**Who needs it and why**
Proving grounds check that their soft driver-assistance (ADAS) targets still reflect radar like a real car. We need a powered, self-steering, walk-behind cart that carries radars straight at a target and round it. Crews waste track time when rigs wander.

**Volume, cost and making**
- 12 a year; no tooling that this can't repay.
- Aim: under €7,000 each, without radars, navigation, modem and tablet.
- General machine and fabrication shop; suppliers cover castings, mouldings, printing, sheet, extrusions, circuit boards and coating.

**Measuring**
- Radar centre 300 to 850 mm high, set by hand. It must not drop when released.
- Radars face ahead, or right for circling (350 mm upwards), repeating within 0.5°.
- Facing right, radar faces at least 200 mm outside the wheels. Facing ahead, nothing in front of them.
- Payload 1.5 kg.

**Driving**
- 1.3 m/s; circles of 2.5 m radius.
- Climbs and holds on 6°.
- 6 hours per charge at 70 W average.
- Stops when the operator lets go; separate stop button.

**Handling**
- Grip 0.95 to 1.2 m high.
- Withstands 200 N down on the grip with all wheels grounded, and 150 N down where the radars are carried.
- At most 45 kg. With radars ahead, at most 750 mm wide at any steering angle, 1.1 m long and 2.5 m high.
- Outdoors, in showers; no hosing.

**Must carry**
- Wide radar 122 x 80 x 28 mm, M4 at 108 x 36; long-range radar 74 x 70 x 34 mm, M4 at 54 x 36. Both 12 V, CAN.
- Satellite antenna, 5/8-11 UNC, at least 1.95 m up.
- Navigation unit 68 x 36 x 118 mm, M4 at 44 x 70; radio modem 60 x 30 x 110 mm.
- Tablet 312 x 214 mm, readable while walking.

**Design reasoning**

**What tips it and what bends it**

Two hand loads size this cart. 200 N on a grip about 290 mm behind the rear axle gives 58 N m that tries to lift the steered wheels. 150 N at the tip of a radar arm bends whatever holds the arm. Everything tall (column, mast, tablet) has to stand near the operator, over the rear axle, so everything heavy goes low and forward.

**Wheels, drive and steering**

I first consider two driven wheels with castors in front. That saves the steering gear but needs a second drive motor, belt and brake, and castors flip over at each reversal and kick the radars sideways. I take four 220 mm pneumatic wheels on a 485 mm wheelbase and steer the front pair. To serve the cost aim I drive only the right rear, so there is one drive and no differential. At 3 N m the wheel pushes 27 N, 251 mm off centre. That is 6.8 N m of yaw, which the front tyres hold with 14 N.

The gearmotor gives 1.6 N m at 230 rpm. A 20:40 tooth belt makes that 3.2 N m at 115 rpm, so π x 0.22 x 115/60 = 1.3 m/s. At 42 kg a 6° slope asks 412 x sin 6° x 0.11 = 4.7 N m, plus about 1 N m of rolling resistance. That is inside the 8 N m peak, though not continuous. A spring-applied brake on the motor's own shaft gives 0.5 x 28 = 14 N m at the wheel.

The 15 mm C45 axle runs in two bought self-aligning flange units, so no bores have to be lined up. The pulley sits on its free end, and the belt comes off with the axle in place. The other three wheels turn on sealed 12 x 28 x 8 bearings over fixed stub axles.

A worm gearmotor turns a crank of 34 mm radius, and two tie rods pull steering arms 62 mm behind the kingpins. Its rated 3.5 N m becomes 3.5/34 x 62 = 6.4 N m at the kingpins together. I estimate that they need 3.4 N m each at standstill, so the motor then draws on its short peak. The worm can't be driven backwards, so a knock on a tyre would go into its teeth. The crank therefore sits in a friction hub that slips at 7 N m, which is 220 N on a tyre 58 mm outside its kingpin. The angle sensor reads a magnet on the crank itself and stays true after a slip. With 25° of crank the wheels turn about 12° to 16°, for a radius near 2.0 m.

**A tub that is frame and housing**

A welded tube frame would need separate rainproof boxes. One folded tub in 3 mm 5052, 414 x 598 x 106 mm, does both jobs. Two folded bulkheads stand between floor and deck under the column's foot. One carries the motor and a bearing unit. A cross member carries the joint between rear deck and lid.

Two 12.8 V, 20 Ah batteries in series hold 512 Wh, or 7.3 h at 70 W. They lie ahead of the cross member. The shelf over the steering is 5 mm steel on purpose, because its weight helps to keep the front wheels down. A 10 mm steel plate of 2 kg outside the front wall does the same, and the shelf's own four screws hold it.

**Column, carriage and arm**

On a round post with a clamp, the radars would lose their bearing each time the height was changed. A 25 x 75 mm T-slot profile guides the carriage and takes every bracket without drilling. It stands with its wide face aft, so the slides run in slots 50 mm apart and resist the swung arm. That puts the forward load on the weak axis: 150 N x 634 mm = 95 N m, over a section modulus of about 3,700 mm³, is 26 MPa. 6063-T6 carries that easily.

The milled carriage rides on four acetal slides, 175 mm apart in height. Under 150 N at the tip they press with about 530 N at top and bottom. At a friction of 0.2 that holds some 210 N before the clamp knob adds anything. With the knob loose, two spring plungers of 75 N drag on the column. I estimate 60 N of friction against 43 N of weight, or 52 N at full payload.

The arm is the same profile on edge. It pivots on an 8 mm shoulder screw between two milled yokes, and index plungers 48 mm from the pivot fix it ahead or at 90°. The 0.11 mm of play in a plunger and its hole is 0.13°. The radar faces lie just over 600 mm from the pivot: beyond the front tyres when ahead, even at full lock, and about 260 mm outside them when swung. The radar plate rocks 3° each way on two dowels, set by a thumb screw against a spring.

The antenna stands on a 32 x 1.5 mm aluminium tube, screwed to the deck and clamped near the column's top. The tablet sits on a bought ball mount.

**Processes for twelve a year**

Nothing has a mould of its own, and only the foam needs simple knife dies. Sheet and plate pieces are laser-cut, and folded where needed. Profiles and tube are sawn, hubs and axles turned, lugs, yokes and carriage milled. Three odd-shaped holders (coupling rack, modem cradle, magnet holder) are sintered in PA12. Motors, bearings, pulleys, rims, connectors and plungers are bought.

**Letting go stops it**

A ribbon switch on the grip, the deck's stop button, the isolator and a microswitch on the brake's hand release are in series. That loop alone feeds both relay coils and the brake. If the hand opens, the brake falls, whatever the rolling motor generates. Only the grip's part of the loop leaves the tub, and its return lead is screened at 0 V, so a crushed cable blows the fuse first.

The radar leads run in the arm's slots under cover strips, then in slack loops to deck sockets coded by function. Inside, leads pass the cross member through three grommets.

**Assembly and service**

The order is: tub with steering lugs and knuckles, the bench-built drive, the steering shelf with the ballast plate, electronics and batteries, gasket, deck and lid, then wheels. The column follows with its foot already on. Carriage and arm, navigation unit and modem, handle, mast and tablet come last, in that order. Lifting the lid reaches every fuse, the power board and the steering. The computer comes out forward once batteries and cross member are out, but to reach the belt under the rear deck the mast and the column's six wing screws come off first. I accept that for the sake of a stiff foot.

**Check against the brief**

- Radar height: met, 230 to 992 mm.
- Swing from 350 mm: met. The head's frame is then 53 mm above the tyres.
- Not dropping when released: missed. At full payload only 8 N of the estimated drag is to spare. A 40 N constant-force spring from the column's top must carry the carriage, leaving the drag 12 N of the 52. Where its drum sits and how its band passes the pole's stay have to be worked out.
- Repeat within 0.5°: to be tested. Besides the plunger's play, I expect the carriage to rock about 1.5 mm at the radars.
- Radars clear ahead and 200 mm outside the wheels: met.
- Payload 1.5 kg: to be tested with the height drag.
- 150 N on the arm: missed as a lasting load. The column carries it. Nor does it tip the cart when swung: 150 x 0.35 = 53 N m, against about 412 x 0.25 - 15 = 88. I estimate that acetal thrust washers would yield from 73 N, so they are bronze, which bears several times as much. The arm's edges under them have still to be worked out.
- 200 N on the grip: to be tested. Without ballast, and with the centre of mass estimated 184 mm ahead of the axle, 40 kg restores 72 N m against 58. With the arm swung it is only about 62. The 2 kg plate at the tub's front, 0.53 m ahead of the axle, adds 2 x 9.81 x 0.53 = 10 N m, for 82 and 72. Swung, that leaves (72 - 58)/0.485/2 = 14 N on each front tyre. At full payload the arm also leans to the right with 10 + 9 x 0.6 = 15 N m, and if the front wheels bear half of that, the left one loses nearly all its 14 N, and a little over half lifts it. The plate must grow before release: each further kilogram adds 5 N a tyre, but also steering effort. The test must be made in that pose. The grip's two bars see 100 N x 230 mm / 625 mm³ = 37 MPa each; their welds and screws still need a sum.
- Speed: met by the motor's rating, 1.3 m/s. Circle: met, about 2.0 m. Slope: to be tested. The motor has the torque for short climbs and the brake three times what holding needs, but both act on one tyre, whose grip decides.
- Six hours: met with new cells, 7.3 h. Six hours take 82% of their capacity, so cold cells are to be tested, and aged ones replaced below that.
- Stop button: fitted, but to be moved. It sits 186 mm high, ahead of the column, so a place within reach of the grip must be found.
- Stop on release: missed, because one fault can defeat it. The grip switch is one channel, so a stuck ribbon or a short past the screen keeps that run going until another stop is used. The next start is refused. The grip needs a second switch on its own lead, so that either one cuts the drive and drops the brake. Its place under the hand, its way through the deck, which may cost another socket, and its part in the stop loop have to be worked out.
- Grip height: met, 1,086 mm. Antenna: met, above 2.1 m.
- Size: met, under 690 mm wide at full lock, about 940 mm long, about 2,210 mm high.
- Mass: to be weighed. My budget was 35 kg and my tally is nearer 42, with the ballast. That plate puts 14% more on the steered wheels, so at standstill the kingpins need about 6.8 N m against the rated 6.4: to be tested, on the motor's short peak of twice that.
- Showers: to be tested. Drains, steering windows and axle holes are open to a jet. The D-sub plugs and couplings behind the column are listed without a seal, and need a cover or sealed types.
- Equipment carried: met; each item has its mount, and the tablet's screen faces the operator, tilted up by 30°. Reading it at walking pace is to be tested.
- Cost: not costed; parts and shop hours must be added up against the €7,000 before release. One driven wheel, the folded tub, stock profile and hardly any tooling serve it.

Two small points of fit. The battery straps have 0.3 mm at each face of their slots, because 0.1 mm can close. The brake's release knob seats on a sleeve that passes through the floor; without it, only the knob's locking patch would hold it.

**Where a hand can still upset the cart**

The second grip switch and the carriage spring are not yet in the model that follows. Both hold up its release, and so do the stop button's new place, the larger ballast and the open sums for the arm's edges and the handle's joints.

design.py (build123d, millimetres) builds the pieces and their assembly, and ends with product, the parts list, where each made piece names the folder of its shop programs. Its other words: bodies: what moves as one, the first standing still; joins: how the copies of a body hold; joints: a tree, each at 0 in the pose drawn; stops: copies that meet at the end of a range; loops: pins that close a linkage; couples: gears, screws, belts and cables; followers: pushed along until they touch; rolls: how it runs on the floor; springs: their two ends; cables: drawn only; order: each copy with the way it comes from, and how far; show: about six seconds of the product at work; along: threaded on before the wire is fixed; yearly: how many are made in a year; spec: the ratings, loads, sizes and flows of such a product; drives: what moves each axis; tools: tool points with their payload. Part 1 of 5:

FILE: design.py
"""Radar verification cart: a powered, self-steering walk-behind cart that measures the radar cross section of ADAS targets.

x is the cart's right, y is forward, z is up; the origin lies on the floor under the rear axle.
"""
import math
from functools import cache

from build123d import *


# ---------------------------------------------------------------- standards
PITCH = {3: 0.5, 4: 0.7, 5: 0.8, 6: 1, 8: 1.25, 10: 1.5, 12: 1.75}  # ISO metric coarse
CLEAR = {3: 3.4, 4: 4.5, 5: 5.5, 6: 6.6, 8: 9, 10: 11}
CLINCH = {4: (5.4, 7.9, 2), 5: (6.4, 8.7, 2), 6: (8.7, 11, 4)}  # shank, body, height
KEY_AF = {3: 2.5, 4: 3, 5: 4, 6: 5}
SPANNER = {3: 5.5, 4: 7, 5: 8, 6: 10, 8: 13, 10: 16}
SINK = 2.24  # ISO 10642 head diameter over thread diameter
LEAD_IN, DOWEL_PRESS = 0.5, 0.02  # m6 dowels go into holes that are reamed so much under size
SHEET, BEND_R = 3, 3  # all folded 5052 pieces
BEND_OUT = SHEET + BEND_R
RELIEF = 2
SIDES = (1, -1)  # right, left
UP, DOWN, RIGHT, LEFT, FORE, AFT = (0, 0, 1), (0, 0, -1), (1, 0, 0), (-1, 0, 0), (0, 1, 0), (0, -1, 0)
ON, UNDER = (Align.CENTER, Align.CENTER, Align.MIN), (Align.CENTER, Align.CENTER, Align.MAX)

# ---------------------------------------------------------------- wheels
TYRE_D, TYRE_W, TYRE_WALL, TREAD_BLOCKS, TREAD_DEEP = 220, 65, 6, 44, 2.5  # 2.50-4
RIM_BEAD, RIM_W, RIM_D, RIM_SHEET, RIM_PILOT, RIM_PCD = 100, 48, 128, 1.5, 36, 66
VALVE_D, VALVE_R, VALVE_Z, VALVE_TURN = 7, 39, 8, 45
AXLE_Z, WHEELBASE = TYRE_D / 2, 485
REAR_X, FRONT_X = 251, 284  # middles of the tyres
HUB_IN, HUB_OUT, HUB_D, HUB_FLANGE_D, HUB_FLANGE_T = -28, 15, 40, 84, 10
BEARING_BORE, BEARING_D, BEARING_W, BEARING_RING = 12, 28, 8, 17.1  # 6001-2RS C3
HUB_SEAT = BEARING_D - 0.02  # the tight end of 28 M7: the outer rings turn under the load, so they are the tight ones
BEARING_AT, SPACER_L, SPACER_D, SPACER_BORE, HUB_LIP_D, HUB_KEYWAY = -24, 20, 16, 12.5, 24, 7.8
CLIP_D, CLIP_T, CLIP_GROOVE = 29.4, 1.2, 1.3  # DIN 472 28 x 1.2
CAP_D, CAP_T = 46, 5
STUB_SHANK, STUB_AF, STUB_HEX, STUB_SEAT, STUB_NUT_THREAD = 20, 17, 19, 21, 16
STUB_RELIEF, STUB_NUT_RELIEF = (9.6, 3.5), (8, 3)  # diameter and width
STUB_SPINDLE = 2 * BEARING_W + SPACER_L - 0.5
MOUNT_D, MOUNT_T, MOUNT_PCD, MOUNT_BOSS, MOUNT_L, MOUNT_PILOT = 70, 9, 54, 30, 22, 2
STUB_NECK = STUB_SEAT + STUB_SPINDLE
STUB_END = STUB_NECK + STUB_NUT_THREAD
HUB_FACE = -RIM_SHEET
HUB_BACK = HUB_FACE - HUB_FLANGE_T
HUB_LIP = BEARING_AT + 2 * BEARING_W + SPACER_L

# ---------------------------------------------------------------- chassis
TUB_W, TUB_REAR, TUB_FRONT, TUB_Z, TUB_H, TUB_FLANGE = 414, -76, 522, 57, 106, 26
WALL_X, FLOOR_Z, TUB_TOP = TUB_W / 2, TUB_Z + SHEET, TUB_Z + TUB_H
RIM_SCREW = 16  # deck screws from the outside of the walls
GASKET_T, GASKET_SQUEEZED, LID_SPACER_D = 2, 1.5, 7  # spacers in the gasket take the force of the deck and lid screws
LID_Z = TUB_TOP + GASKET_SQUEEZED  # the underside of deck and lid, which lie flush
DECK_Z, SEAM_Y, SEAM = LID_Z + SHEET, 182, 1
SKIRT_Y, SKIRT_Z, SKIRT_X, SKIRT_SCREW = (196, 380), 131, WALL_X + 1, (332, 139)
SKIRT_SLEEVE, SKIRT_SLEEVE_L = 6, 4.5  # the skirt's screw is tight on a sleeve, and leaves the skirt its play
BAIL_Y, BAIL_Z, BAIL_SPAN, BAIL_H, BAIL_D, BAIL_OUT, BAIL_SCREW = 288, 156, 155, 29, 6, 8, 7
CROSS_Y, CROSS_HALF, CROSS_TOP, CROSS_FOOT = 206, 180, 43, 28  # front face of the cross member's web
EDGE_X = WALL_X - RIM_SCREW
FLANGE_X, CORNER_GAP, LEDGE_SCREW_X = WALL_X - TUB_FLANGE, 0.5, (-172, -115, 115, 172)
DECK_WALL_SCREWS = [(x, TUB_REAR + RIM_SCREW) for x in LEDGE_SCREW_X] + [(s * EDGE_X, y) for s in SIDES for y in (0, 160)]
DECK_CROSS_SCREWS = [(x, SEAM_Y - 10) for x in (-120, 0, 120)]
LID_WALL_SCREWS = [(x, TUB_FRONT - RIM_SCREW) for x in LEDGE_SCREW_X] + [(s * EDGE_X, y) for s in SIDES for y in (230, 440)]
FLANGE_SCREWS, LEDGE_SCREWS = DECK_WALL_SCREWS[4:] + LID_WALL_SCREWS[4:], DECK_WALL_SCREWS[:4] + LID_WALL_SCREWS[:4]
LID_CROSS_SCREWS = [(x, SEAM_Y + 9) for x in (-120, 0, 120)]
CROSS_FLOOR_SCREWS = [(x, CROSS_Y - 18) for x in (-140, 0, 140)]
DECK_SCREWS, LID_SCREWS = DECK_WALL_SCREWS + DECK_CROSS_SCREWS, LID_WALL_SCREWS + LID_CROSS_SCREWS
GROMMET_X, GROMMET_Z, GROMMET_HOLE = (-55, 0, 55), 141, 20
BACKING_W, BACKING_H, BACKING_T, BACKING_Z, BACKING_SCREW = 86, 36, 6, 128, 10

# ---------------------------------------------------------------- drive, all of it
BULKHEAD_X, BULKHEAD_FLANGE, BULKHEAD_REAR, BULKHEAD_SCREW_X = 66, 32, -64, 48
BULKHEAD_FRONT, BULKHEAD_STEP = {1: 64, -1: 132}, (66, 128)  # the motor's bulkhead steps down under the deck's sockets
BULKHEAD_FLOOR_Y = {1: (-52, 52), -1: (-52, 55, 120)}
AXLE_D, AXLE_LEFT, AXLE_PASS, AXLE_TAP = 15, -94, 24, 14
HUB_WASHER = (18, 12.1, 1.2)  # DIN 988 support washer between the axle's shoulder and the hub
AXLE_STEP, AXLE_RIGHT = REAR_X + HUB_IN - HUB_WASHER[2], REAR_X + HUB_OUT - 0.5
UNIT_BOLTS, UNIT_W, UNIT_T, UNIT_H, UNIT_RING_D, UNIT_RING_H, UNIT_GRUB = 90, 60, 12, 25.5, 28.2, 33.3, 28.5  # UCFL202
BELT_PITCH, BELT_W, BELT_TEETH, AXLE_TEETH, MOTOR_TEETH, BELT_CENTRES = 5, 15, 70, 40, 20, 98.7  # HTD 5M
PULLEY_X, PULLEY_L, PULLEY_HUB, PULLEY_FLANGE = 69, 28, 8, 1.5
MOTOR_DROP, MOTOR_D, MOTOR_PCD, MOTOR_BOSS, MOTOR_GEAR, MOTOR_CAN, MOTOR_SHAFT, MOTOR_SLIDE = 14, 56, 44, 32, 50, 92, 12, 4
MOTOR_Y, MOTOR_Z = math.sqrt(BELT_CENTRES**2 - MOTOR_DROP**2), AXLE_Z - MOTOR_DROP
MOTOR_CAN_D, BRAKE_L, BRAKE_NECK, ENCODER_D, ENCODER_L = 52, 32, 42, 44, 16  # brake and encoder sit on the motor's own shaft
BRAKE_AT = MOTOR_GEAR + MOTOR_CAN
RELEASE_AT, RELEASE_W, RELEASE_BOSS, RELEASE_HEAD, RELEASE_SCREW, RELEASE_SWING, RELEASE_SLOT = BRAKE_AT + 24, 8, 34, 42.5, 16, 14, (24, 9)  # the brake's hand release
RELEASE_X = RELEASE_AT - BULKHEAD_X + SHEET
INTERLOCK_L, INTERLOCK_W, INTERLOCK_H = 18, 10, 10  # the release's microswitch, on top of the brake
KEYS = {"pulley": (-81, 5, 20, AXLE_D, 3), "hub": (AXLE_STEP + 12, 4, 16, BEARING_BORE, 2.5)}  # DIN 6885: place, width, length, shaft, depth

# ---------------------------------------------------------------- steering
KINGPIN_X, KNUCKLE_D, KNUCKLE_Z, KNUCKLE_H, KNUCKLE_FLAT, KNUCKLE_SEAT = 226, 32, 85, 55, 13, 24
TRUNNION_D, TRUNNION_L, BUSH_D, BUSH_L = 10, 11, 12, 10
LUG_W, LUG_T, LUG_SCREW, LUG_PLAY = 36, 12, 12, 0.5
LUG_HOLE, LUG_POCKET, LUG_SEAT, LUG_DOWEL, LUG_DOWEL_L = 5.3, 9.2, 2, 4, 10  # ISO 273 fine; the heads seat so far outside the kingpin
LEVER_T, LEVER_IN, LEVER_BACK, LEVER_SCREW, LEVER_TAP, TIE_PIN_HOLE = 5, 55, 62, 11, 9, 6.1  # steering arm
LEVER_Z = KNUCKLE_Z - LEVER_T
LUG_Z = (LEVER_Z - LUG_PLAY - 1 - LUG_T, KNUCKLE_Z + KNUCKLE_H + 1)  # undersides; the bushes' flanges are 1 thick
WINDOW_W, WINDOW_H, WIPER_SIZE, WIPER_SLIT, WIPER_Z = 40, 8.5, (56, 40), (38, 3), LEVER_Z + LEVER_T / 2
ROD_END_W, ROD_END_L, ROD_END_GAP, TIE_ROD_L = 9, 30, 2, 130
CRANK_R, CRANK_T, CRANK_HUB, CRANK_TIP, CRANK_SWING = 34, 6, 42, 18, 25
SLIP_D, SLIP_BARREL, SLIP_FLANGE, SLIP_NUT = 25, 14, 7, 8  # the crank's slip hub
MAGNET_D, MAGNET_T, HOLDER_W, HOLDER_H, HOLDER_SCREW = 6, 3, 12, 15, 17
NUT_HOLE = 16  # in the floor, for a socket on each tie pin's nut
TIE_Y = WHEELBASE - LEVER_BACK
TIE_X = KINGPIN_X - LEVER_IN
TIE_PINS = [(s * TIE_X, TIE_Y) for s in SIDES]
CRANK_Y, CRANK_Z = TIE_Y + CRANK_R, KNUCKLE_Z + 2 * (ROD_END_W + ROD_END_GAP)
WORM_Z, WORM_SHAFT, WORM_FLAT, WORM_HOLES = CRANK_Z + 18, 8, 3, [(x, y) for x in (-35, 13) for y in (-15, 15)]
SHELF_T, SHELF_HALF, SHELF_REAR, SHELF_H, SHELF_NOTCH = 5, 178, 394, 36, (163, 432)
SHELF_SCREW_X, SHELF_SCREW_Z, SHELF_POST = (-150, -50, 50, 150), 146, WORM_Z - SHELF_T - FLOOR_Z
BALLAST_W, BALLAST_H, BALLAST_T, BALLAST_Z = 320, 80, 10, 113  # 2 kg of steel outside the front wall
SENSOR_POST, SENSOR_SCREW, SENSOR_H = 18, 17, 13

# ---------------------------------------------------------------- supply and electronics, all of it
BATTERY_W, BATTERY_L, BATTERY_H, BATTERY_X, PAD_T, PAD_SQUEEZED = 181, 167, 77, 100, 4, 3
BATTERY_STOP, BATTERY_STOP_Z = (50, 30, 20), 100  # a rubber block keeps each battery's terminals off the cross member
BATTERY_Y, BATTERY_Z = CROSS_Y + BATTERY_STOP[2] + BATTERY_L / 2, FLOOR_Z + PAD_SQUEEZED
POST_X, POST_Z, POST_D, POST_H = 75, 20, 12, 4  # terminals, from the battery's middle and underside
TERMINAL_T, TERMINAL_L, TERMINAL_SLEEVE, BOOT_H, BOOT_L = 1, 22, 6.7, 12, 26
STRAP_W, STRAP_TONGUE, STRAP_Z, STRAP_LEG, STRAP_FOOT, STRAP_DROP = 40, 30, BATTERY_Z + BATTERY_H, BATTERY_Y + BATTERY_L / 2 + 0.5, 17.5, 12
STRAP_SCREW_Y, FUSE_Y, FUSE_TAB = STRAP_LEG + 12.5, 320, 3.2
BUFFER_H, TRAY_T, TRAY_X, TRAY_Y, TRAY_NOTCH = 15, 2, (-196, -82), (60, 198), (-100, 150)
TRAY_Z = FLOOR_Z + BUFFER_H + TRAY_T
BUFFERS = [(-187, 68), (-187, 165), (-118, 68), (-91, 165)]
COMPUTER_AT, COMPUTER_SIZE, COMPUTER_SCREWS = (-139, 137), (74, 116, 38), (58, 100)
CONTROLLER_AT, CONTROLLER_SIZE, CONTROLLER_SCREWS, CONTROLLER_BASE = (-135, 458), (52, 74, 17), (44, 66), 8
BOARD_AT, BOARD_SIZE, BOARD_SCREWS, BOARD_POST = (101, 458), (150, 74, 1.6), (112, 64), 6
BOARD_CORNER, BOARD_HOLE = 3, 3.2
HEADERS = {"J1": (64, 5), "J10": (64, 23), "J9": (60, -13), "J2": (-68, 20), "J8": (-69, -8),
           "J3": (-47, -31), "J4": (-34, -31), "J7": (-18, -31), "J6": (1, -31), "J5": (29, -31)}  # pin 1 of each, on the board

# ---------------------------------------------------------------- deck fittings
SOCKET_HOLE, PLUG_H = 16.2, 55  # M12 circular connectors in M16 x 1.5 panel threads
PLUGGED = [(-168, 118), (-135, 118), (-62, 113), (106, 122)]  # wide radar, small radar, navigation supply, navigation data
CAPPED = [(-141, 42), (-112, 34), (-93, 148), (-34, 100), (104, 150), (141, 88)]
STOP_AT, ISOLATOR_AT = (-8, 62), (150, 122)
SOCKET_FACE, SOCKET_TAIL = 4, 15
STOP_TRAVEL, TOGGLE_THROW, TOGGLE_PIVOT = 3, 26, 5

# ---------------------------------------------------------------- column
CELL, SLOT, SLOT_LIP, SLOT_W, SLOT_WALL, SLOT_DEEP, CORE_D, PROFILE_R, WEB = 25, 6.5, 2, 12, 5.1, 7.75, 5, 1.5, 2  # 25-series T-slot profile
CORES, CORE_TAP = (-CELL, 0, CELL), 18
SLOT_NUT_Z = (-0.6, -6.6)
COLUMN_L, COLUMN_HALF = 1000, 1.5 * CELL
FORK_PLAY = 0.25  # each side, where foot, handle and bracket slide over the column; those faces are masked
FORK_HALF = COLUMN_HALF + FORK_PLAY
COLUMN_Y, COLUMN_FRONT = TUB_REAR + CELL / 2, TUB_REAR + CELL
FOOT_HALF, FOOT_FRONT, FOOT_T, FOOT_SCREW_Y = 78, 45, 6, (-20, 25)
COLUMN_Z = DECK_Z + FOOT_T
COLUMN_TOP, COLUMN_CAP_T = COLUMN_Z + COLUMN_L, 3
CHEEK_T, CHEEK_SCREW_Z = 6, (217, 253, 289)
BACK_HALF, BACK_T, BACK_Z, BACK_TOP, BACK_SCREW_Z = FORK_HALF + CHEEK_T, 10, 116, 316, 226
RACK_X, RACK_Z, RACK_H, RACK_OUT, COUPLING_OUT, COUPLING_X = (-44, 80), 318, 18, 77, 65, (-20, 19, 58)
RACK_SCREW_X, RACK_WEB, WASHER_D, WASHER_H = (-CELL, CELL), 8.5, 12, 1.6  # ISO 7089 washers spread the load on the plastic
HOOD_W, HOOD_T, SHELL_W, SHELL_T, SHELL_L, SHELL_R, SHELL_GRIP = 33, 16, 25, 8.4, 6, 2, 0.04  # D-sub 9 hoods and shells
NAV_W, NAV_T, NAV_H, NAV_Z, NAV_OFF, NAV_SCREWS = 66, 35, 118, 411, 19, (44, 70)
NAV_BRACKET_H, NAV_BRACKET_SCREW, NAV_WINDOW = 94, 36, (9, 42)
NAV_PLUG_X, NAV_SMA_X = -13, (13, 25)
SMA_PITCH, TNC_PITCH = 25.4 / 36, 25.4 / 28  # 1/4-36 and 7/16-28 UNS
MODEM_W, MODEM_T, MODEM_H, MODEM_Z, CRADLE_T, CRADLE_WEB, CRADLE_SCREW, BAND_W, BAND_T = 60, 30, 110, 828, 8, 3, 36, 16, 1.5
MODEM_SCREEN, MODEM_SCREEN_Y = (42, 30), 28
GRIP_Z, GRIP_TILT, GRIP_REACH, GRIP_D, GRIP_HALF, GRIP_TAP, BAR_T, BAR_JOG, BAR_BEND_R = 1066, 5, 230, 25, 52, 14, 6, (32, 92), 9
CUP_AT, CUP_D, CUP_FOOT_D, CUP_STEP, CUP_H, CUP_RIM, CUP_TRAY_L = 100, 90, 72, 54, 78, 98, 156
CROSSBAR_T, CROSSBAR_Z = 12, GRIP_Z + 1.5
RIBBON_L, RIBBON_W, RIBBON_T, RIBBON_TURN = 84, 12, 3, 25  # the hold-to-run switch, under the fingers
POLE_AT, POLE_D, POLE_WALL, POLE_Z, POLE_TOP = (140, -21), 32, 1.5, DECK_Z + 13, 2170
POLE_SPIGOT, POLE_FOOT_H, POLE_HEAD_H, POLE_NECK, POLE_STUD, POLE_STUD_L, POLE_STUD_PITCH = 35, 8, 12, 26, 15.875, 14, 25.4 / 11  # 5/8-11 UNC
POLE_FOOT_SPIGOT, STUD_RELIEF, STUD_NECK = 20, 4, 12.8
TIE_W, TIE_T, POLE_TIE_Z = 5, 1.2, (1050, 1270)  # cable ties for the two coils
POLE_BORE = POLE_D - 2 * POLE_WALL
SPIGOT_D = POLE_BORE - 0.2  # bond line
STAY_Z, STAY_H, STAY_T, STAY_RING, STAY_BORE, STAY_SLIT, STAY_EAR = 1150, 18, 14, 46, POLE_D + 0.1, 4, 33
STAY_POLE = (POLE_AT[0], POLE_AT[1] - COLUMN_FRONT)  # the pole, from the middle of the column's front face
STAY_EAR_W, STAY_SCREW_Y = 20, STAY_POLE[1] + 27
ANTENNA_D, ANTENNA_H, WHIP_X, WHIP_T, WHIP_L = 72, 22, 45, 2, 103
BALL_D, BALL_H, BALL_NECK, MOUNT_ARM, BALL_STEM = 38, 37, 14, 105, 62  # 38 mm ball mount
TABLET_W, TABLET_H, TABLET_T, TABLET_BOSS, TABLET_LEAN, SCREEN_W, SCREEN_H = 312, 214, 19, 6, 30, 284, 192
TABLET_KEYS = (6, 40, 3)  # a recess in each side of the case

# ---------------------------------------------------------------- screws through floor and foot
BULKHEAD_FLOOR_SCREWS = [(s * BULKHEAD_SCREW_X, y) for s in SIDES for y in BULKHEAD_FLOOR_Y[s]]
STRAP_SCREWS = [(s * BATTERY_X, STRAP_SCREW_Y) for s in SIDES]  # a post under each props the steering shelf
FLOOR_SCREWS = BULKHEAD_FLOOR_SCREWS + CROSS_FLOOR_SCREWS + STRAP_SCREWS
FOOT_SCREWS = [(s * BULKHEAD_SCREW_X, y) for s in SIDES for y in FOOT_SCREW_Y]

# ---------------------------------------------------------------- carriage, arm and head
CARRIAGE_W, CARRIAGE_T, CARRIAGE_H, CARRIAGE_Z, CARRIAGE_GAP, CLAMP_Z, CLAMP_STUD = 90, 19, 211, 444, 1, 181, 30
CARRIAGE_Y = COLUMN_FRONT + CARRIAGE_GAP
DRAG_Z, DRAG_L, DRAG_NOSE, BUMPER_X, BUMPER_H = 96, 28, 2, 38, 3  # two sprung pins drag on the column, and two rubber feet end the way down
SLIDE_W, SLIDE_L, SLIDE_POCKET, SLIDE_SCREW, SLIDE_PLAY, SLIDE_SET = 16, 36, 8, 10, 0.2, 0.6  # the slides are set sideways to the slots
ARM_Z, ARM_TAIL, ARM_TIP, YAW_Y, YAW_PIN, WASHER_T = 540, 15, 570, 18, 8, 1
YOKE_R, YOKE_T, YOKE_LET_IN, YOKE_PLAY, YOKE_SCREW_X, YOKE_TAP, INDEX_R, INDEX_PIN = 60, 12, 2, 0.6, (-30, 0, 30), 17, 48, 6  # the yokes are set in their grooves to the arm's height
YOKE_Z = (ARM_Z - COLUMN_HALF - WASHER_T - YOKE_T, ARM_Z + COLUMN_HALF + WASHER_T)  # undersides
YOKE_BACK = YAW_Y - (CARRIAGE_Y + CARRIAGE_T - YOKE_LET_IN)
YAW_TRIM, STOP_R, STOP_D, YAW_SHOULDER, PLUNGER_TRAVEL, PLUNGER_COLLAR = 3, 42, 8, 100, 6, 14
COUNTERBORE, COUNTERBORE_DEEP, POCKET_R = 11, 6.5, 4
STRIP_W, STRIP_T, STRIP_END, STRIP_SCREW = 11.7, 3, 10, 70
COVER_Y, COVER_Z = (150, 440), (ARM_Z, ARM_Z - CELL)  # the radars' leads lie in the arm's left slots
POST_L, POST_SCREW_Z = 82, (-62, -106)
FRAME_X, FRAME_Z, FRAME_T, FRAME_BAR, FRAME_POST = (-110, 15), (-120, 42), 12, 22, 28  # about the middle of the arm's tip
SPINE_X = FRAME_X[0] + FRAME_BAR / 2
PITCH_Z, PITCH_PIN, PITCH_HOLE, PITCH_PIN_L, PITCH_GAP, PITCH_BLOCK_H, PITCH_SCREW_X, PITCH_RANGE = -12.5, 5, 5.05, 40, 8, 14, (-60, -40), 3
SPRING_Z, SPRING_D, SPRING_WIRE, SPRING_COILS, SPRING_FREE, SPRING_SEAT, THUMB_Z, THUMB_L = 22, 10, 1.2, 5, 22, (6, 2), -108, 30
THUMB_GROOVE, THUMB_CLIP_T, THUMB_TIP = 3.2, 0.6, 3  # a DIN 6799 clip keeps the thumb screw in the frame
PLATE_X, PLATE_H, PLATE_T, PLATE_SPINE, RADAR_Z, PLATE_WINDOW = (-164, 43), 92, 6, (-117, 32), -43, (30, 50)
WIDE_RADAR_X, WIDE_RADAR, WIDE_RADAR_SCREWS = -101, (122, 80, 28), (108, 36)
SMALL_RADAR_X, SMALL_RADAR, SMALL_RADAR_SCREWS = 6, (74, 70, 34), (54, 36)
RADAR_BACK = 9


# ================================================================ modelling aids
def at(point, way=UP, x=None):
    """A place whose z axis points along way."""
    return Location(Plane(origin=point, x_dir=x, z_dir=way))


def corners(size, middle=(0, 0)):
    return [(middle[0] + a * size[0] / 2, middle[1] + b * size[1] / 2) for a in SIDES for b in SIDES]


def ring(diameter, count, start=0):
    turns = [math.radians(start + k * 360 / count) for k in range(count)]
    return [(diameter / 2 * math.cos(a), diameter / 2 * math.sin(a)) for a in turns]


def block(x, y, z, mode=Mode.ADD):
    """A box between two values on each axis."""
    with Locations((sum(x) / 2, sum(y) / 2, sum(z) / 2)):
        Box(abs(x[1] - x[0]), abs(y[1] - y[0]), abs(z[1] - z[0]), mode=mode)


def boss(d, z0, z1, place=Location(), mode=Mode.ADD):
    with Locations(place * Pos(0, 0, (z0 + z1) / 2)):
        Cylinder(d / 2, abs(z1 - z0), mode=mode)


def holes(places, d, deep):
    """Holes that go in against the z axis of each place."""
    with Locations(*places):
        Cylinder(d / 2, deep, align=UNDER, mode=Mode.SUBTRACT)


def countersinks(places, d):
    with Locations(*places):
        Cone(0, d / 2, d / 2, align=UNDER, mode=Mode.SUBTRACT)


def sunk_holes(places, thread, deep):
    holes(places, CLEAR[thread], deep)
    countersinks(places, SINK * thread)


def blind_taps(places, thread, deep):
    """Tapped deep, and drilled three pitches further."""
    holes(places, thread, deep)
    holes(places, thread - PITCH[thread], deep + 3 * PITCH[thread])


def turned(*points, mode=Mode.ADD):
    """A body of revolution about z from (diameter, z) corners."""
    revolve(Face(Wire.make_polygon([(d / 2, 0, z) for d, z in points])), Axis.Z, mode=mode)


def hexagon(across, z0, z1, mode=Mode.ADD):
    points = ring(across / math.cos(math.pi / 6), 6)
    extrude(Face(Wire.make_polygon([(x, y, z0) for x, y in points])), z1 - z0, dir=UP, mode=mode)


def outline(points):
    """A face from (x, y) corners; a third number rounds that corner."""
    with BuildSketch() as sketch:
        Polygon(*[p[:2] for p in points], align=None)
        for p in points:
            if len(p) > 2:
                fillet(sketch.vertices().sort_by_distance((p[0], p[1], 0))[0], p[2])
    return sketch.sketch


def folded(line, t=SHEET, r=BEND_R):
    """The section of a bent strip: the metal lies to the left of line."""
    ways = [(Vector(b) - Vector(a)).normalized() for a, b in zip(line, line[1:])]
    face, back = [], []
    for point, a, b in zip(line, ways[:1] + ways, ways + ways[-1:]):
        across = (Vector(-a.Y, a.X) + Vector(-b.Y, b.X)) * (t / (1 + a.dot(b)))
        turn = a.cross(b).Z
        radii = [(), ()] if abs(turn) < 1e-6 else [(r + t,), (r,)] if turn > 0 else [(r,), (r + t,)]
        face.append((*point, *radii[0]))
        back.append((point[0] + across.X, point[1] + across.Y, *radii[1]))
    return outline(face + back[::-1])


def along_x(section, x0, x1, mode=Mode.ADD):
    """Extrudes a section drawn in (y, z)."""
    extrude(Plane.YZ.offset(x0) * section, x1 - x0, dir=RIGHT, mode=mode)


def along_y(section, y0, y1, mode=Mode.ADD):
    """Extrudes a section drawn in (x, z)."""
    extrude(Plane.XZ.offset(-y0) * section, y1 - y0, dir=FORE, mode=mode)


def along_z(section, z0, z1, mode=Mode.ADD):
    extrude(Plane.XY.offset(z0) * section, z1 - z0, dir=UP, mode=mode)


def rounded(x, y, r):
    return outline([(x[0], y[0], r), (x[1], y[0], r), (x[1], y[1], r), (x[0], y[1], r)])


def centred(w, h, r, middle=(0, 0)):
    return rounded((middle[0] - w / 2, middle[0] + w / 2), (middle[1] - h / 2, middle[1] + h / 2), r)


def slot(length, width, middle=(0, 0), turn=0):
    with BuildSketch() as sketch:
        with Locations(middle):
            SlotOverall(length, width, rotation=turn)
    return sketch.sketch


# ================================================================ chassis
LUG_DOWEL_HOLES = [at((s * WALL_X, WHEELBASE, LUG_Z[1] + LUG_T / 2 - TUB_Z), (s, 0, 0)) for s in SIDES]


def make_tub():
    """Floor and four walls from one blank; the side walls have return flanges, and the end walls lap them. The cart is lifted under its lower edges."""
    # The corner seams are TIG-welded with the ledges, but drawn as folded
    # The reliefs at their feet stay open as drains: the tub sheds showers, and is not tight against a jet
    side_y, end_x = (TUB_REAR + BEND_OUT + RELIEF, TUB_FRONT - BEND_OUT - RELIEF), WALL_X - BEND_OUT - RELIEF
    wall_y = (TUB_REAR + SHEET + CORNER_GAP, TUB_FRONT - SHEET - CORNER_GAP)
    with BuildPart() as tub:
        block((-end_x, end_x), side_y, (0, SHEET))
        for s in SIDES:
            along_y(folded([(s * end_x, 0), (s * WALL_X, 0), (s * WALL_X, TUB_H / 2)][::s]), *side_y)
            along_y(folded([(s * WALL_X, BEND_OUT), (s * WALL_X, TUB_H), (s * FLANGE_X, TUB_H)][::s]), *wall_y)
        for s, y, start in ((1, TUB_FRONT, side_y[1]), (-1, TUB_REAR, side_y[0])):
            along_x(folded([(start, 0), (y, 0), (y, TUB_H / 2)][::s]), -end_x, end_x)
            along_y(outline([(-WALL_X, BEND_OUT), (WALL_X, BEND_OUT), (WALL_X, TUB_H, 2), (-WALL_X, TUB_H, 2)]), y - s * SHEET, y)
        floor = lambda spots: [(x, y, SHEET) for x, y in spots]
        side = lambda s, spots: [at((s * WALL_X, y, z - TUB_Z), (s, 0, 0)) for y, z in spots]
        holes([(x, y, TUB_H) for x, y in FLANGE_SCREWS], CLINCH[4][0], SHEET)
        holes(floor(FLOOR_SCREWS), CLEAR[5], SHEET)
        holes(floor(BUFFERS), CLEAR[4], SHEET)
        holes(floor([(s * SENSOR_SCREW, CRANK_Y) for s in SIDES]), CLEAR[3], SHEET)
        holes(floor(TIE_PINS), NUT_HOLE, SHEET)
        along_z(slot(*RELEASE_SLOT, (RELEASE_X, MOTOR_Y + 5), 90), 0, SHEET, Mode.SUBTRACT)  # for the brake's hand release
        holes(LUG_DOWEL_HOLES, LUG_DOWEL, SHEET)
        for s in SIDES:
            holes(side(s, [(WHEELBASE + k * LUG_SCREW, z + LUG_T / 2) for k in SIDES for z in LUG_Z]), CLINCH[5][0], SHEET)
            holes(side(s, [SKIRT_SCREW]), CLINCH[4][0], SHEET)
            along_x(centred(WINDOW_W, WINDOW_H, 2, (WHEELBASE, LEVER_Z + LEVER_T / 2 + 0.25 - TUB_Z)), s * (WALL_X - SHEET), s * WALL_X, Mode.SUBTRACT)
        holes(side(1, [(0, AXLE_Z)]), AXLE_PASS, SHEET)
        holes(side(1, [(s * UNIT_BOLTS / 2, AXLE_Z) for s in SIDES]), CLEAR[10], SHEET)
        holes(side(-1, [(0, AXLE_Z)]), MOUNT_BOSS + 0.5, SHEET)
        holes(side(-1, [(y, AXLE_Z + z) for y, z in ring(MOUNT_PCD, 4, 45)]), CLEAR[6], SHEET)
        holes([at((s * CELL, TUB_REAR, BACKING_Z - TUB_Z), AFT) for s in SIDES], CLEAR[6], SHEET)
        sunk_holes([at((0, TUB_REAR, BACKING_Z + s * BACKING_SCREW - TUB_Z), AFT) for s in SIDES], 3, SHEET)
        holes([at((x, TUB_FRONT, SHELF_SCREW_Z - TUB_Z), FORE) for x in SHELF_SCREW_X], CLEAR[5], SHEET)
    return tub.part


def make_ledge():
    """Stitch-welded (TIG) inside an end wall, flush with its top; the wall's outer face lies on y = 0."""
    with BuildPart() as ledge:
        along_z(outline([(1 - FLANGE_X, SHEET), (FLANGE_X - 1, SHEET), (FLANGE_X - 1, TUB_FLANGE, 2), (1 - FLANGE_X, TUB_FLANGE, 2)]), 0, SHEET)
        holes([(x, RIM_SCREW, SHEET) for x in LEDGE_SCREW_X], CLINCH[4][0], SHEET)
    return ledge.part


def make_rear_deck():
    with BuildPart() as deck:
        along_z(rounded((-WALL_X, WALL_X), (TUB_REAR, SEAM_Y - SEAM / 2), 2), 0, SHEET)
        top = lambda spots: [(x, y, SHEET) for x, y in spots]
        holes(top(DECK_SCREWS), CLEAR[4], SHEET)
        holes(top(FOOT_SCREWS), CLEAR[6], SHEET)
        holes(top(PLUGGED + CAPPED + [STOP_AT]), SOCKET_HOLE, SHEET)
        holes(top([ISOLATOR_AT]), 12.2, SHEET)
        holes(top([POLE_AT]), CLEAR[10], SHEET)
    return deck.part


def make_lid():
    """Covers batteries, fuses, boards and steering; the handles on its two skirts lift the lid, not the cart."""
    bend_x, drop = SKIRT_X - BEND_R, SKIRT_Z - LID_Z
    with BuildPart() as lid:
        along_z(rounded((-WALL_X, WALL_X), (SEAM_Y + SEAM / 2, TUB_FRONT), 2), 0, SHEET)
        for s in SIDES:
            block((s * (bend_x - RELIEF), s * WALL_X), (SKIRT_Y[0] - SHEET, SKIRT_Y[1] + SHEET), (0, SHEET), Mode.SUBTRACT)  # bend reliefs
            skirt = [(s * (bend_x - RELIEF), 0), (s * SKIRT_X, 0), (s * SKIRT_X, drop)]
            along_y(folded(skirt[::s]), *SKIRT_Y)
            holes([at((s * SKIRT_X, SKIRT_SCREW[0], SKIRT_SCREW[1] - LID_Z), (-s, 0, 0))], SKIRT_SLEEVE + 1, SHEET)
            sunk_holes([at((s * SKIRT_X, BAIL_Y + k * BAIL_SPAN / 2, BAIL_Z - BAIL_SCREW - LID_Z), (-s, 0, 0)) for k in SIDES], 4, SHEET)
        holes([(x, y, SHEET) for x, y in LID_SCREWS], CLEAR[4], SHEET)
    return lid.part


def make_lid_gasket():
    """One closed-cell frame under lid and deck; its cross bar floors the seam between them, which drains at both ends."""
    outer = WALL_X - BEND_OUT
    with BuildPart() as gasket:
        along_z(rounded((-outer, outer), (TUB_REAR + 1, TUB_FRONT - 1), 3), 0, GASKET_T)
        for bay in ((TUB_REAR + TUB_FLANGE, CROSS_Y - CROSS_TOP), (CROSS_Y - BEND_OUT, TUB_FRONT - TUB_FLANGE)):
            along_z(rounded((-FLANGE_X, FLANGE_X), bay, 3), 0, GASKET_T, Mode.SUBTRACT)
        holes([(x, y, GASKET_T) for x, y in DECK_SCREWS + LID_SCREWS], LID_SPACER_D, GASKET_T)
    return gasket.part


def make_wiper():
    """Foam, stuck inside the wall over a steering arm's window; the arm swings in its slit."""
    with BuildPart() as wiper:
        along_z(centred(*WIPER_SIZE, 4), 0, PAD_T)
        along_z(slot(*WIPER_SLIT), 0, PAD_T, Mode.SUBTRACT)
        holes([(s * LUG_SCREW, LUG_Z[0] + LUG_T / 2 - WIPER_Z, PAD_T) for s in SIDES], 10.5, PAD_T)
    return wiper.part


def make_cross_member():
    """Carries the edges of deck and lid, and the rear ends of the battery straps."""
    h = TUB_TOP - FLOOR_Z
    with BuildPart() as member:
        along_x(folded([(-CROSS_FOOT, 0), (0, 0), (0, h), (-CROSS_TOP, h)]), -CROSS_HALF, CROSS_HALF)
        holes([(x, y - CROSS_Y, h) for x, y in DECK_CROSS_SCREWS + LID_CROSS_SCREWS], CLINCH[4][0], SHEET)
        holes([(x, y - CROSS_Y, SHEET) for x, y in CROSS_FLOOR_SCREWS], CLINCH[5][0], SHEET)
        holes([at((x, 0, GROMMET_Z - FLOOR_Z), FORE) for x in GROMMET_X], GROMMET_HOLE, SHEET)
        for s in SIDES:
            along_y(centred(STRAP_TONGUE + 2, SHEET + 0.6, 0.5, (s * BATTERY_X, STRAP_Z + SHEET / 2 - FLOOR_Z)), -SHEET, 0, Mode.SUBTRACT)
    return member.part


def make_backing_plate():
    with BuildPart() as plate:
        along_z(centred(BACKING_W, BACKING_H, 4), 0, BACKING_T)
        holes([(s * CELL, 0, BACKING_T) for s in SIDES], 6, BACKING_T)
        holes([(0, s * BACKING_SCREW, BACKING_T) for s in SIDES], 3, BACKING_T)
    return plate.part


MOTOR_SCREWS = ring(MOTOR_PCD, 4)


def bulkhead(s):
    """A channel from floor to deck, under the column's foot; its web's outer face lies on x = 0."""
    h, inward = LID_Z - FLOOR_Z, -s * BULKHEAD_FLANGE
    web = lambda spots: [at((0, y, z - FLOOR_Z), (s, 0, 0)) for y, z in spots]
    screw_x = s * (BULKHEAD_SCREW_X - BULKHEAD_X)
    with BuildPart() as channel:
        along_y(folded([(inward, 0), (0, 0), (0, h), (inward, h)][::s]), BULKHEAD_REAR, BULKHEAD_FRONT[s])
        block((inward, 0), (BULKHEAD_REAR, TUB_REAR + TUB_FLANGE + 2), (h - BEND_OUT - 2 * RELIEF, h), Mode.SUBTRACT)  # clears the rear ledge
        block((inward, 0), (FOOT_FRONT, BULKHEAD_FRONT[s]), (h - BEND_OUT - RELIEF, h), Mode.SUBTRACT)  # clears the deck's sockets
        holes([(screw_x, y, h) for y in FOOT_SCREW_Y], CLINCH[6][0], SHEET)
        holes([(screw_x, y, SHEET) for y in BULKHEAD_FLOOR_Y[s]], CLINCH[5][0], SHEET)
        holes(web([(0, AXLE_Z)]), AXLE_PASS, SHEET)
        if s < 0:
            block((inward, 0), (BULKHEAD_STEP[0], BULKHEAD_FRONT[s]), (BULKHEAD_STEP[1] - FLOOR_Z, h), Mode.SUBTRACT)
            holes(web([(k * UNIT_BOLTS / 2, AXLE_Z) for k in SIDES]), CLEAR[10], SHEET)
            for z, length, d in [(0, MOTOR_BOSS + 0.3, MOTOR_BOSS + 0.3), (0, MOTOR_PCD + CLEAR[5], CLEAR[5])] + [(k * MOTOR_PCD / 2, CLEAR[5], CLEAR[5]) for k in SIDES]:
                along_x(slot(length + MOTOR_SLIDE, d, (MOTOR_Y, MOTOR_Z + z - FLOOR_Z)), 0, SHEET, Mode.SUBTRACT)  # the motor slides to tension the belt
    return channel.part


def make_right_bulkhead():
    return bulkhead(1)


def make_motor_bulkhead():
    """The belt runs outside it, on the axle's free end, and comes off with the axle in place."""
    return bulkhead(-1)


def make_battery_strap():
    """Its tongue hooks into the cross member, its foot is screwed to the steering shelf, and two ears keep the battery from sliding."""
    h, foot, ear, middle = STRAP_Z - FLOOR_Z, WORM_Z - FLOOR_Z, BATTERY_W / 2 + 0.3, BATTERY_Y - CROSS_Y
    with BuildPart() as strap:
        along_x(folded([(-2 * SHEET, h), (STRAP_LEG - CROSS_Y, h), (STRAP_LEG - CROSS_Y, foot), (STRAP_LEG - CROSS_Y + STRAP_FOOT + SHEET, foot)]), -STRAP_W / 2, STRAP_W / 2)
        along_y(folded([(-ear, h - STRAP_DROP), (-ear, h), (ear, h), (ear, h - STRAP_DROP)]), middle - STRAP_TONGUE / 2, middle + STRAP_TONGUE / 2)
        for s in SIDES:
            block((s * STRAP_TONGUE / 2, s * STRAP_W / 2), (-2 * SHEET, 1), (h, h + SHEET), Mode.SUBTRACT)
        holes([(0, STRAP_SCREW_Y - CROSS_Y, foot + SHEET)], CLEAR[5], SHEET)
        holes([(0, FUSE_Y - CROSS_Y, h + SHEET)], 4, SHEET)  # for the fuse holder's clinch stud
    return strap.part


def make_battery_pad():
    with BuildPart() as pad:
        along_z(centred(BATTERY_W - 8, BATTERY_L - 8, 6), 0, PAD_T)
    return pad.part


def make_electronics_tray():
    """Carries the computer; its mounts are screwed from under the floor, and it comes out forward with the column in place."""
    (left, right), (rear, front), (x, y) = TRAY_X, TRAY_Y, TRAY_NOTCH
    with BuildPart() as tray:
        along_z(outline([(left, rear, 3), (x, rear, 3), (x, y, 5), (right, y, 3), (right, front, 3), (left, front, 3)]), -TRAY_T, 0)
        holes(BUFFERS, CLEAR[4], TRAY_T)
        holes(TRAY_SCREWS, CLEAR[3], TRAY_T)
    return tray.part


BOARD_POSTS, CONTROLLER_POSTS, TRAY_SCREWS = corners(BOARD_SCREWS, BOARD_AT), corners(CONTROLLER_SCREWS, CONTROLLER_AT), corners(COMPUTER_SCREWS, COMPUTER_AT)


def make_power_board():
    with BuildPart() as board:
        along_z(centred(*BOARD_SIZE[:2], BOARD_CORNER), 0, BOARD_SIZE[2])
        holes([(x, y, BOARD_SIZE[2]) for x, y in corners(BOARD_SCREWS)], BOARD_HOLE, BOARD_SIZE[2])
    return board.part


# ================================================================ hubs and axles
HUB_OUTSIDE = [(HUB_D - 1, HUB_IN), (HUB_D, HUB_IN + LEAD_IN), (HUB_D, HUB_BACK), (HUB_FLANGE_D - 1, HUB_BACK), (HUB_FLANGE_D, HUB_BACK + LEAD_IN),
               (HUB_FLANGE_D, HUB_FACE - 1), (HUB_FLANGE_D - 2, HUB_FACE), (RIM_PILOT - 0.2, HUB_FACE), (RIM_PILOT - 0.2, HUB_OUT - 1), (RIM_PILOT - 2.2, HUB_OUT)]


def make_free_hub():
    """Both bearings are pressed in from the inner end, against a lip, by a flat drift over both rings; a circlip shuts them in."""
    with BuildPart() as hub:
        turned(*HUB_OUTSIDE, (HUB_LIP_D, HUB_OUT), (HUB_LIP_D, HUB_LIP), (HUB_SEAT, HUB_LIP), (HUB_SEAT, HUB_IN + LEAD_IN), (HUB_SEAT + 1, HUB_IN))
        boss(CLIP_D, BEARING_AT - CLIP_GROOVE, BEARING_AT, mode=Mode.SUBTRACT)
        holes([(x, y, HUB_FACE) for x, y in ring(RIM_PCD, 4)], 8, HUB_FLANGE_T)
    return hub.part


def make_drive_hub():
    with BuildPart() as hub:
        turned(*HUB_OUTSIDE, (BEARING_BORE, HUB_OUT), (BEARING_BORE, HUB_IN + LEAD_IN), (BEARING_BORE + 1, HUB_IN))
        block((0, HUB_KEYWAY), (-2, 2), (HUB_IN, HUB_OUT), Mode.SUBTRACT)  # DIN 6885 keyway
        holes([(x, y, HUB_FACE) for x, y in ring(RIM_PCD, 4)], 8, HUB_FLANGE_T)
    return hub.part


def make_hub_cap():
    with BuildPart() as cap:
        boss(CAP_D, 0, CAP_T)
        sunk_holes([(0, 0, CAP_T)], 5, CAP_T)
    return cap.part


def make_bearing_spacer():
    with BuildPart() as spacer:
        boss(SPACER_D, 0, SPACER_L)
        boss(SPACER_BORE, 0, SPACER_L, mode=Mode.SUBTRACT)
    return spacer.part


def make_stub_axle():
    """M12 shank, spanner hexagon, bearing spindle and M10 end."""
    (root, wide), (neck, long) = STUB_RELIEF, STUB_NUT_RELIEF
    with BuildPart() as stub:
        turned((0, -STUB_SHANK), (root, -STUB_SHANK), (12, 1.2 - STUB_SHANK), (12, -wide), (root, -wide), (root, 0), (SPACER_D, 0), (SPACER_D, STUB_SEAT), (BEARING_BORE, STUB_SEAT),
               (BEARING_BORE, STUB_NECK - LEAD_IN), (BEARING_BORE - 1, STUB_NECK), (neck, STUB_NECK), (neck, STUB_NECK + long), (10, STUB_NECK + long), (10, STUB_END - 1), (neck, STUB_END), (0, STUB_END))
        hexagon(STUB_AF, 0, STUB_HEX)
    return stub.part


def make_stub_mount():
    """Flanged to the inside of the left wall; takes the rear stub axle."""
    with BuildPart() as mount:
        turned((12, MOUNT_PILOT), (MOUNT_BOSS - 1, MOUNT_PILOT), (MOUNT_BOSS, MOUNT_PILOT - LEAD_IN), (MOUNT_BOSS, 0), (MOUNT_D, 0), (MOUNT_D, -MOUNT_T),
               (MOUNT_BOSS, -MOUNT_T), (MOUNT_BOSS, MOUNT_PILOT - MOUNT_L + LEAD_IN), (MOUNT_BOSS - 1, MOUNT_PILOT - MOUNT_L), (12, MOUNT_PILOT - MOUNT_L))
        holes(ring(MOUNT_PCD, 4, 45), 6, MOUNT_T)
    return mount.part

def make_drive_axle():
    with BuildPart() as axle:
        turned((0, AXLE_LEFT), (AXLE_D - 2, AXLE_LEFT), (AXLE_D, AXLE_LEFT + 1), (AXLE_D, AXLE_STEP - 0.3), (AXLE_D - 0.6, AXLE_STEP), (BEARING_BORE - 0.02, AXLE_STEP),
               (BEARING_BORE - 0.02, AXLE_RIGHT - LEAD_IN), (BEARING_BORE - 1.02, AXLE_RIGHT), (0, AXLE_RIGHT))
        blind_taps([(0, 0, AXLE_RIGHT)], 5, AXLE_TAP)
        for place, width, length, shaft, deep in KEYS.values():
            along_x(slot(length, width, (0, place), 90), shaft / 2 - deep, shaft / 2, Mode.SUBTRACT)
    return axle.part


# ================================================================ steering
KNUCKLE_LOW, KNUCKLE_HIGH = KNUCKLE_Z - AXLE_Z, KNUCKLE_Z + KNUCKLE_H - AXLE_Z
KNUCKLE_FOOT, KNUCKLE_HEAD, TRUNNION = KNUCKLE_LOW - LEVER_T - TRUNNION_L, KNUCKLE_HIGH + TRUNNION_L, TRUNNION_D - 0.04


def make_knuckle():
    """A barrel with a trunnion at each end; the stub axle screws into its flat."""
    with BuildPart() as knuckle:
        turned((0, KNUCKLE_FOOT), (TRUNNION - 2, KNUCKLE_FOOT), (TRUNNION, KNUCKLE_FOOT + 1), (TRUNNION, KNUCKLE_LOW), (KNUCKLE_D, KNUCKLE_LOW), (KNUCKLE_D, KNUCKLE_HIGH - LEAD_IN),
               (KNUCKLE_D - 1, KNUCKLE_HIGH), (TRUNNION, KNUCKLE_HIGH), (TRUNNION, KNUCKLE_HEAD - 1), (TRUNNION - 2, KNUCKLE_HEAD), (0, KNUCKLE_HEAD))
        block((KNUCKLE_FLAT, KNUCKLE_D), (-KNUCKLE_D, KNUCKLE_D), (-KNUCKLE_SEAT / 2, KNUCKLE_SEAT / 2), Mode.SUBTRACT)
        holes([at((KNUCKLE_FLAT, 0, 0), RIGHT)], 12, KNUCKLE_D)
        blind_taps([at((0, s * LEVER_SCREW, KNUCKLE_LOW), DOWN) for s in SIDES], 4, LEVER_TAP)
    return knuckle.part


def lug_pocket(s):
    """For a screw's head, and open to the side."""
    return slot(LUG_POCKET + LUG_W / 2 - LUG_SCREW, LUG_POCKET, (s * (LUG_SCREW + LUG_W / 2) / 2, LUG_T / 2))


def make_kingpin_lug():
    """Screwed on from outside. A dowel locates the upper lug; the lower one takes its line from the knuckle before it is tightened."""
    reach = KINGPIN_X - WALL_X
    with BuildPart() as lug:
        block((-reach, 0), (-LUG_W / 2, LUG_W / 2), (0, LUG_T))
        boss(LUG_W, 0, LUG_T)
        holes([(0, 0, LUG_T)], BUSH_D, LUG_T)
        countersinks([(0, 0, LUG_T)], BUSH_D + 2 * LEAD_IN)
        holes([at((LUG_W / 2, s * LUG_SCREW, LUG_T / 2), RIGHT) for s in SIDES], LUG_HOLE, LUG_W / 2 + reach)
        for s in SIDES:
            along_x(lug_pocket(s), LUG_SEAT, LUG_W / 2, Mode.SUBTRACT)
        holes([at((-reach, 0, LUG_T / 2), LEFT)], LUG_DOWEL - DOWEL_PRESS, LUG_DOWEL_L - 2)
    return lug.part


def steering_arm(s):
    """Its fork slips round the lower trunnion from inside the tub."""
    fork, neck, tail = KNUCKLE_D / 2 + 1, 11, 9
    points = [(10, fork, 4), (-10, fork, 6), (-16, neck, 6), (-LEVER_IN - tail, neck, 18), (-LEVER_IN - tail, -LEVER_BACK - tail, 8), (tail - LEVER_IN, -LEVER_BACK - tail, 8),
              (tail - LEVER_IN, -neck, 6), (-16, -neck, 6), (-10, -fork, 6), (10, -fork, 4)]
    with BuildPart() as arm:
        along_z(outline([(s * p[0], *p[1:]) for p in points][::s]), 0, LEVER_T)
        along_z(slot(30, TRUNNION_D + 0.2, (s * (15 - (TRUNNION_D + 0.2) / 2), 0)), 0, LEVER_T, Mode.SUBTRACT)
        sunk_holes([at((0, k * LEVER_SCREW, 0), DOWN) for k in SIDES], 4, LEVER_T)
        holes([(-s * LEVER_IN, -LEVER_BACK, LEVER_T)], TIE_PIN_HOLE, LEVER_T)
    return arm.part


def make_right_steering_arm():
    return steering_arm(1)


def make_left_steering_arm():
    return steering_arm(-1)


def make_steering_crank():
    """Clamped between the linings of the slip hub, which gives way to a knock on a wheel before the worm's teeth do."""
    with BuildPart() as crank:
        with BuildSketch():
            Circle(CRANK_HUB / 2)
            add(slot(CRANK_R + CRANK_TIP, CRANK_TIP, (0, -CRANK_R / 2), 90))
        extrude(amount=CRANK_T)
        fillet(crank.edges().filter_by(Axis.Z).filter_by(lambda edge: -CRANK_HUB / 2 < edge.center().Y < -CRANK_TIP / 2), 6)
        holes([(0, 0, CRANK_T)], SLIP_BARREL, CRANK_T)
        countersinks([(0, 0, CRANK_T)], SLIP_BARREL + 2 * LEAD_IN)
        holes([(0, -CRANK_R, CRANK_T)], 6, CRANK_T)
        holes([(s * HOLDER_SCREW, 0, CRANK_T) for s in SIDES], 3, CRANK_T)
    return crank.part


def make_magnet_holder():
    """A bridge under the crank: it centres the magnet clear of the steel, and keeps the angle true after the hub has slipped."""
    gap = SLIP_D / 2 + 0.7
    with BuildPart() as holder:
        along_z(slot(2 * HOLDER_SCREW + 9, HOLDER_W), -HOLDER_H, 0)
        block((-gap, gap), (-HOLDER_W, HOLDER_W), (-SLIP_NUT - 2, 0), Mode.SUBTRACT)
        holes([(s * HOLDER_SCREW, 0) for s in SIDES], CLEAR[3], HOLDER_H)
        holes([at((0, 0, -HOLDER_H), DOWN)], MAGNET_D + 0.1, MAGNET_T)
    return holder.part


def make_steering_shelf():
    """The tub's front cross member: it carries worm gearmotor, controller, power board and the battery straps.

    It is of steel, so that the steered wheels stay down under a hand on the grip. Its top lies on z = 0, with the motor's shaft at the origin.
    """
    wall, rear = TUB_FRONT - SHEET - CRANK_Y, SHELF_REAR - CRANK_Y
    top = lambda spots: [(x, y - CRANK_Y) for x, y in spots]
    with BuildPart() as shelf:
        along_x(folded([(rear, -SHELF_T), (wall, -SHELF_T), (wall, SHELF_H - SHELF_T)], SHELF_T, SHELF_T), -SHELF_HALF, SHELF_HALF)
        for s in SIDES:  # a key reaches the tie pins
            along_z(rounded(sorted((s * SHELF_NOTCH[0], s * WALL_X)), (2 * rear, SHELF_NOTCH[1] - CRANK_Y), 4), -SHELF_T, 0, Mode.SUBTRACT)
        holes([(0, 0)], SLIP_D + 1, SHELF_T)
        holes(WORM_HOLES, CLEAR[4], SHELF_T)
        holes(top(STRAP_SCREWS), CLEAR[5], SHELF_T)
        holes(top(BOARD_POSTS + CONTROLLER_POSTS), 3, SHELF_T)
        holes([at((x, wall, SHELF_SCREW_Z - WORM_Z), FORE) for x in SHELF_SCREW_X], 5, SHELF_T)
    return shelf.part


def make_ballast():
    """Keeps the steered wheels down under a hand on the grip; the shelf's screws pass through it."""
    with BuildPart() as ballast:
        along_z(centred(BALLAST_W, BALLAST_H, 4), 0, BALLAST_T)
        holes([(x, SHELF_SCREW_Z - BALLAST_Z, BALLAST_T) for x in SHELF_SCREW_X], CLEAR[5], BALLAST_T)
    return ballast.part
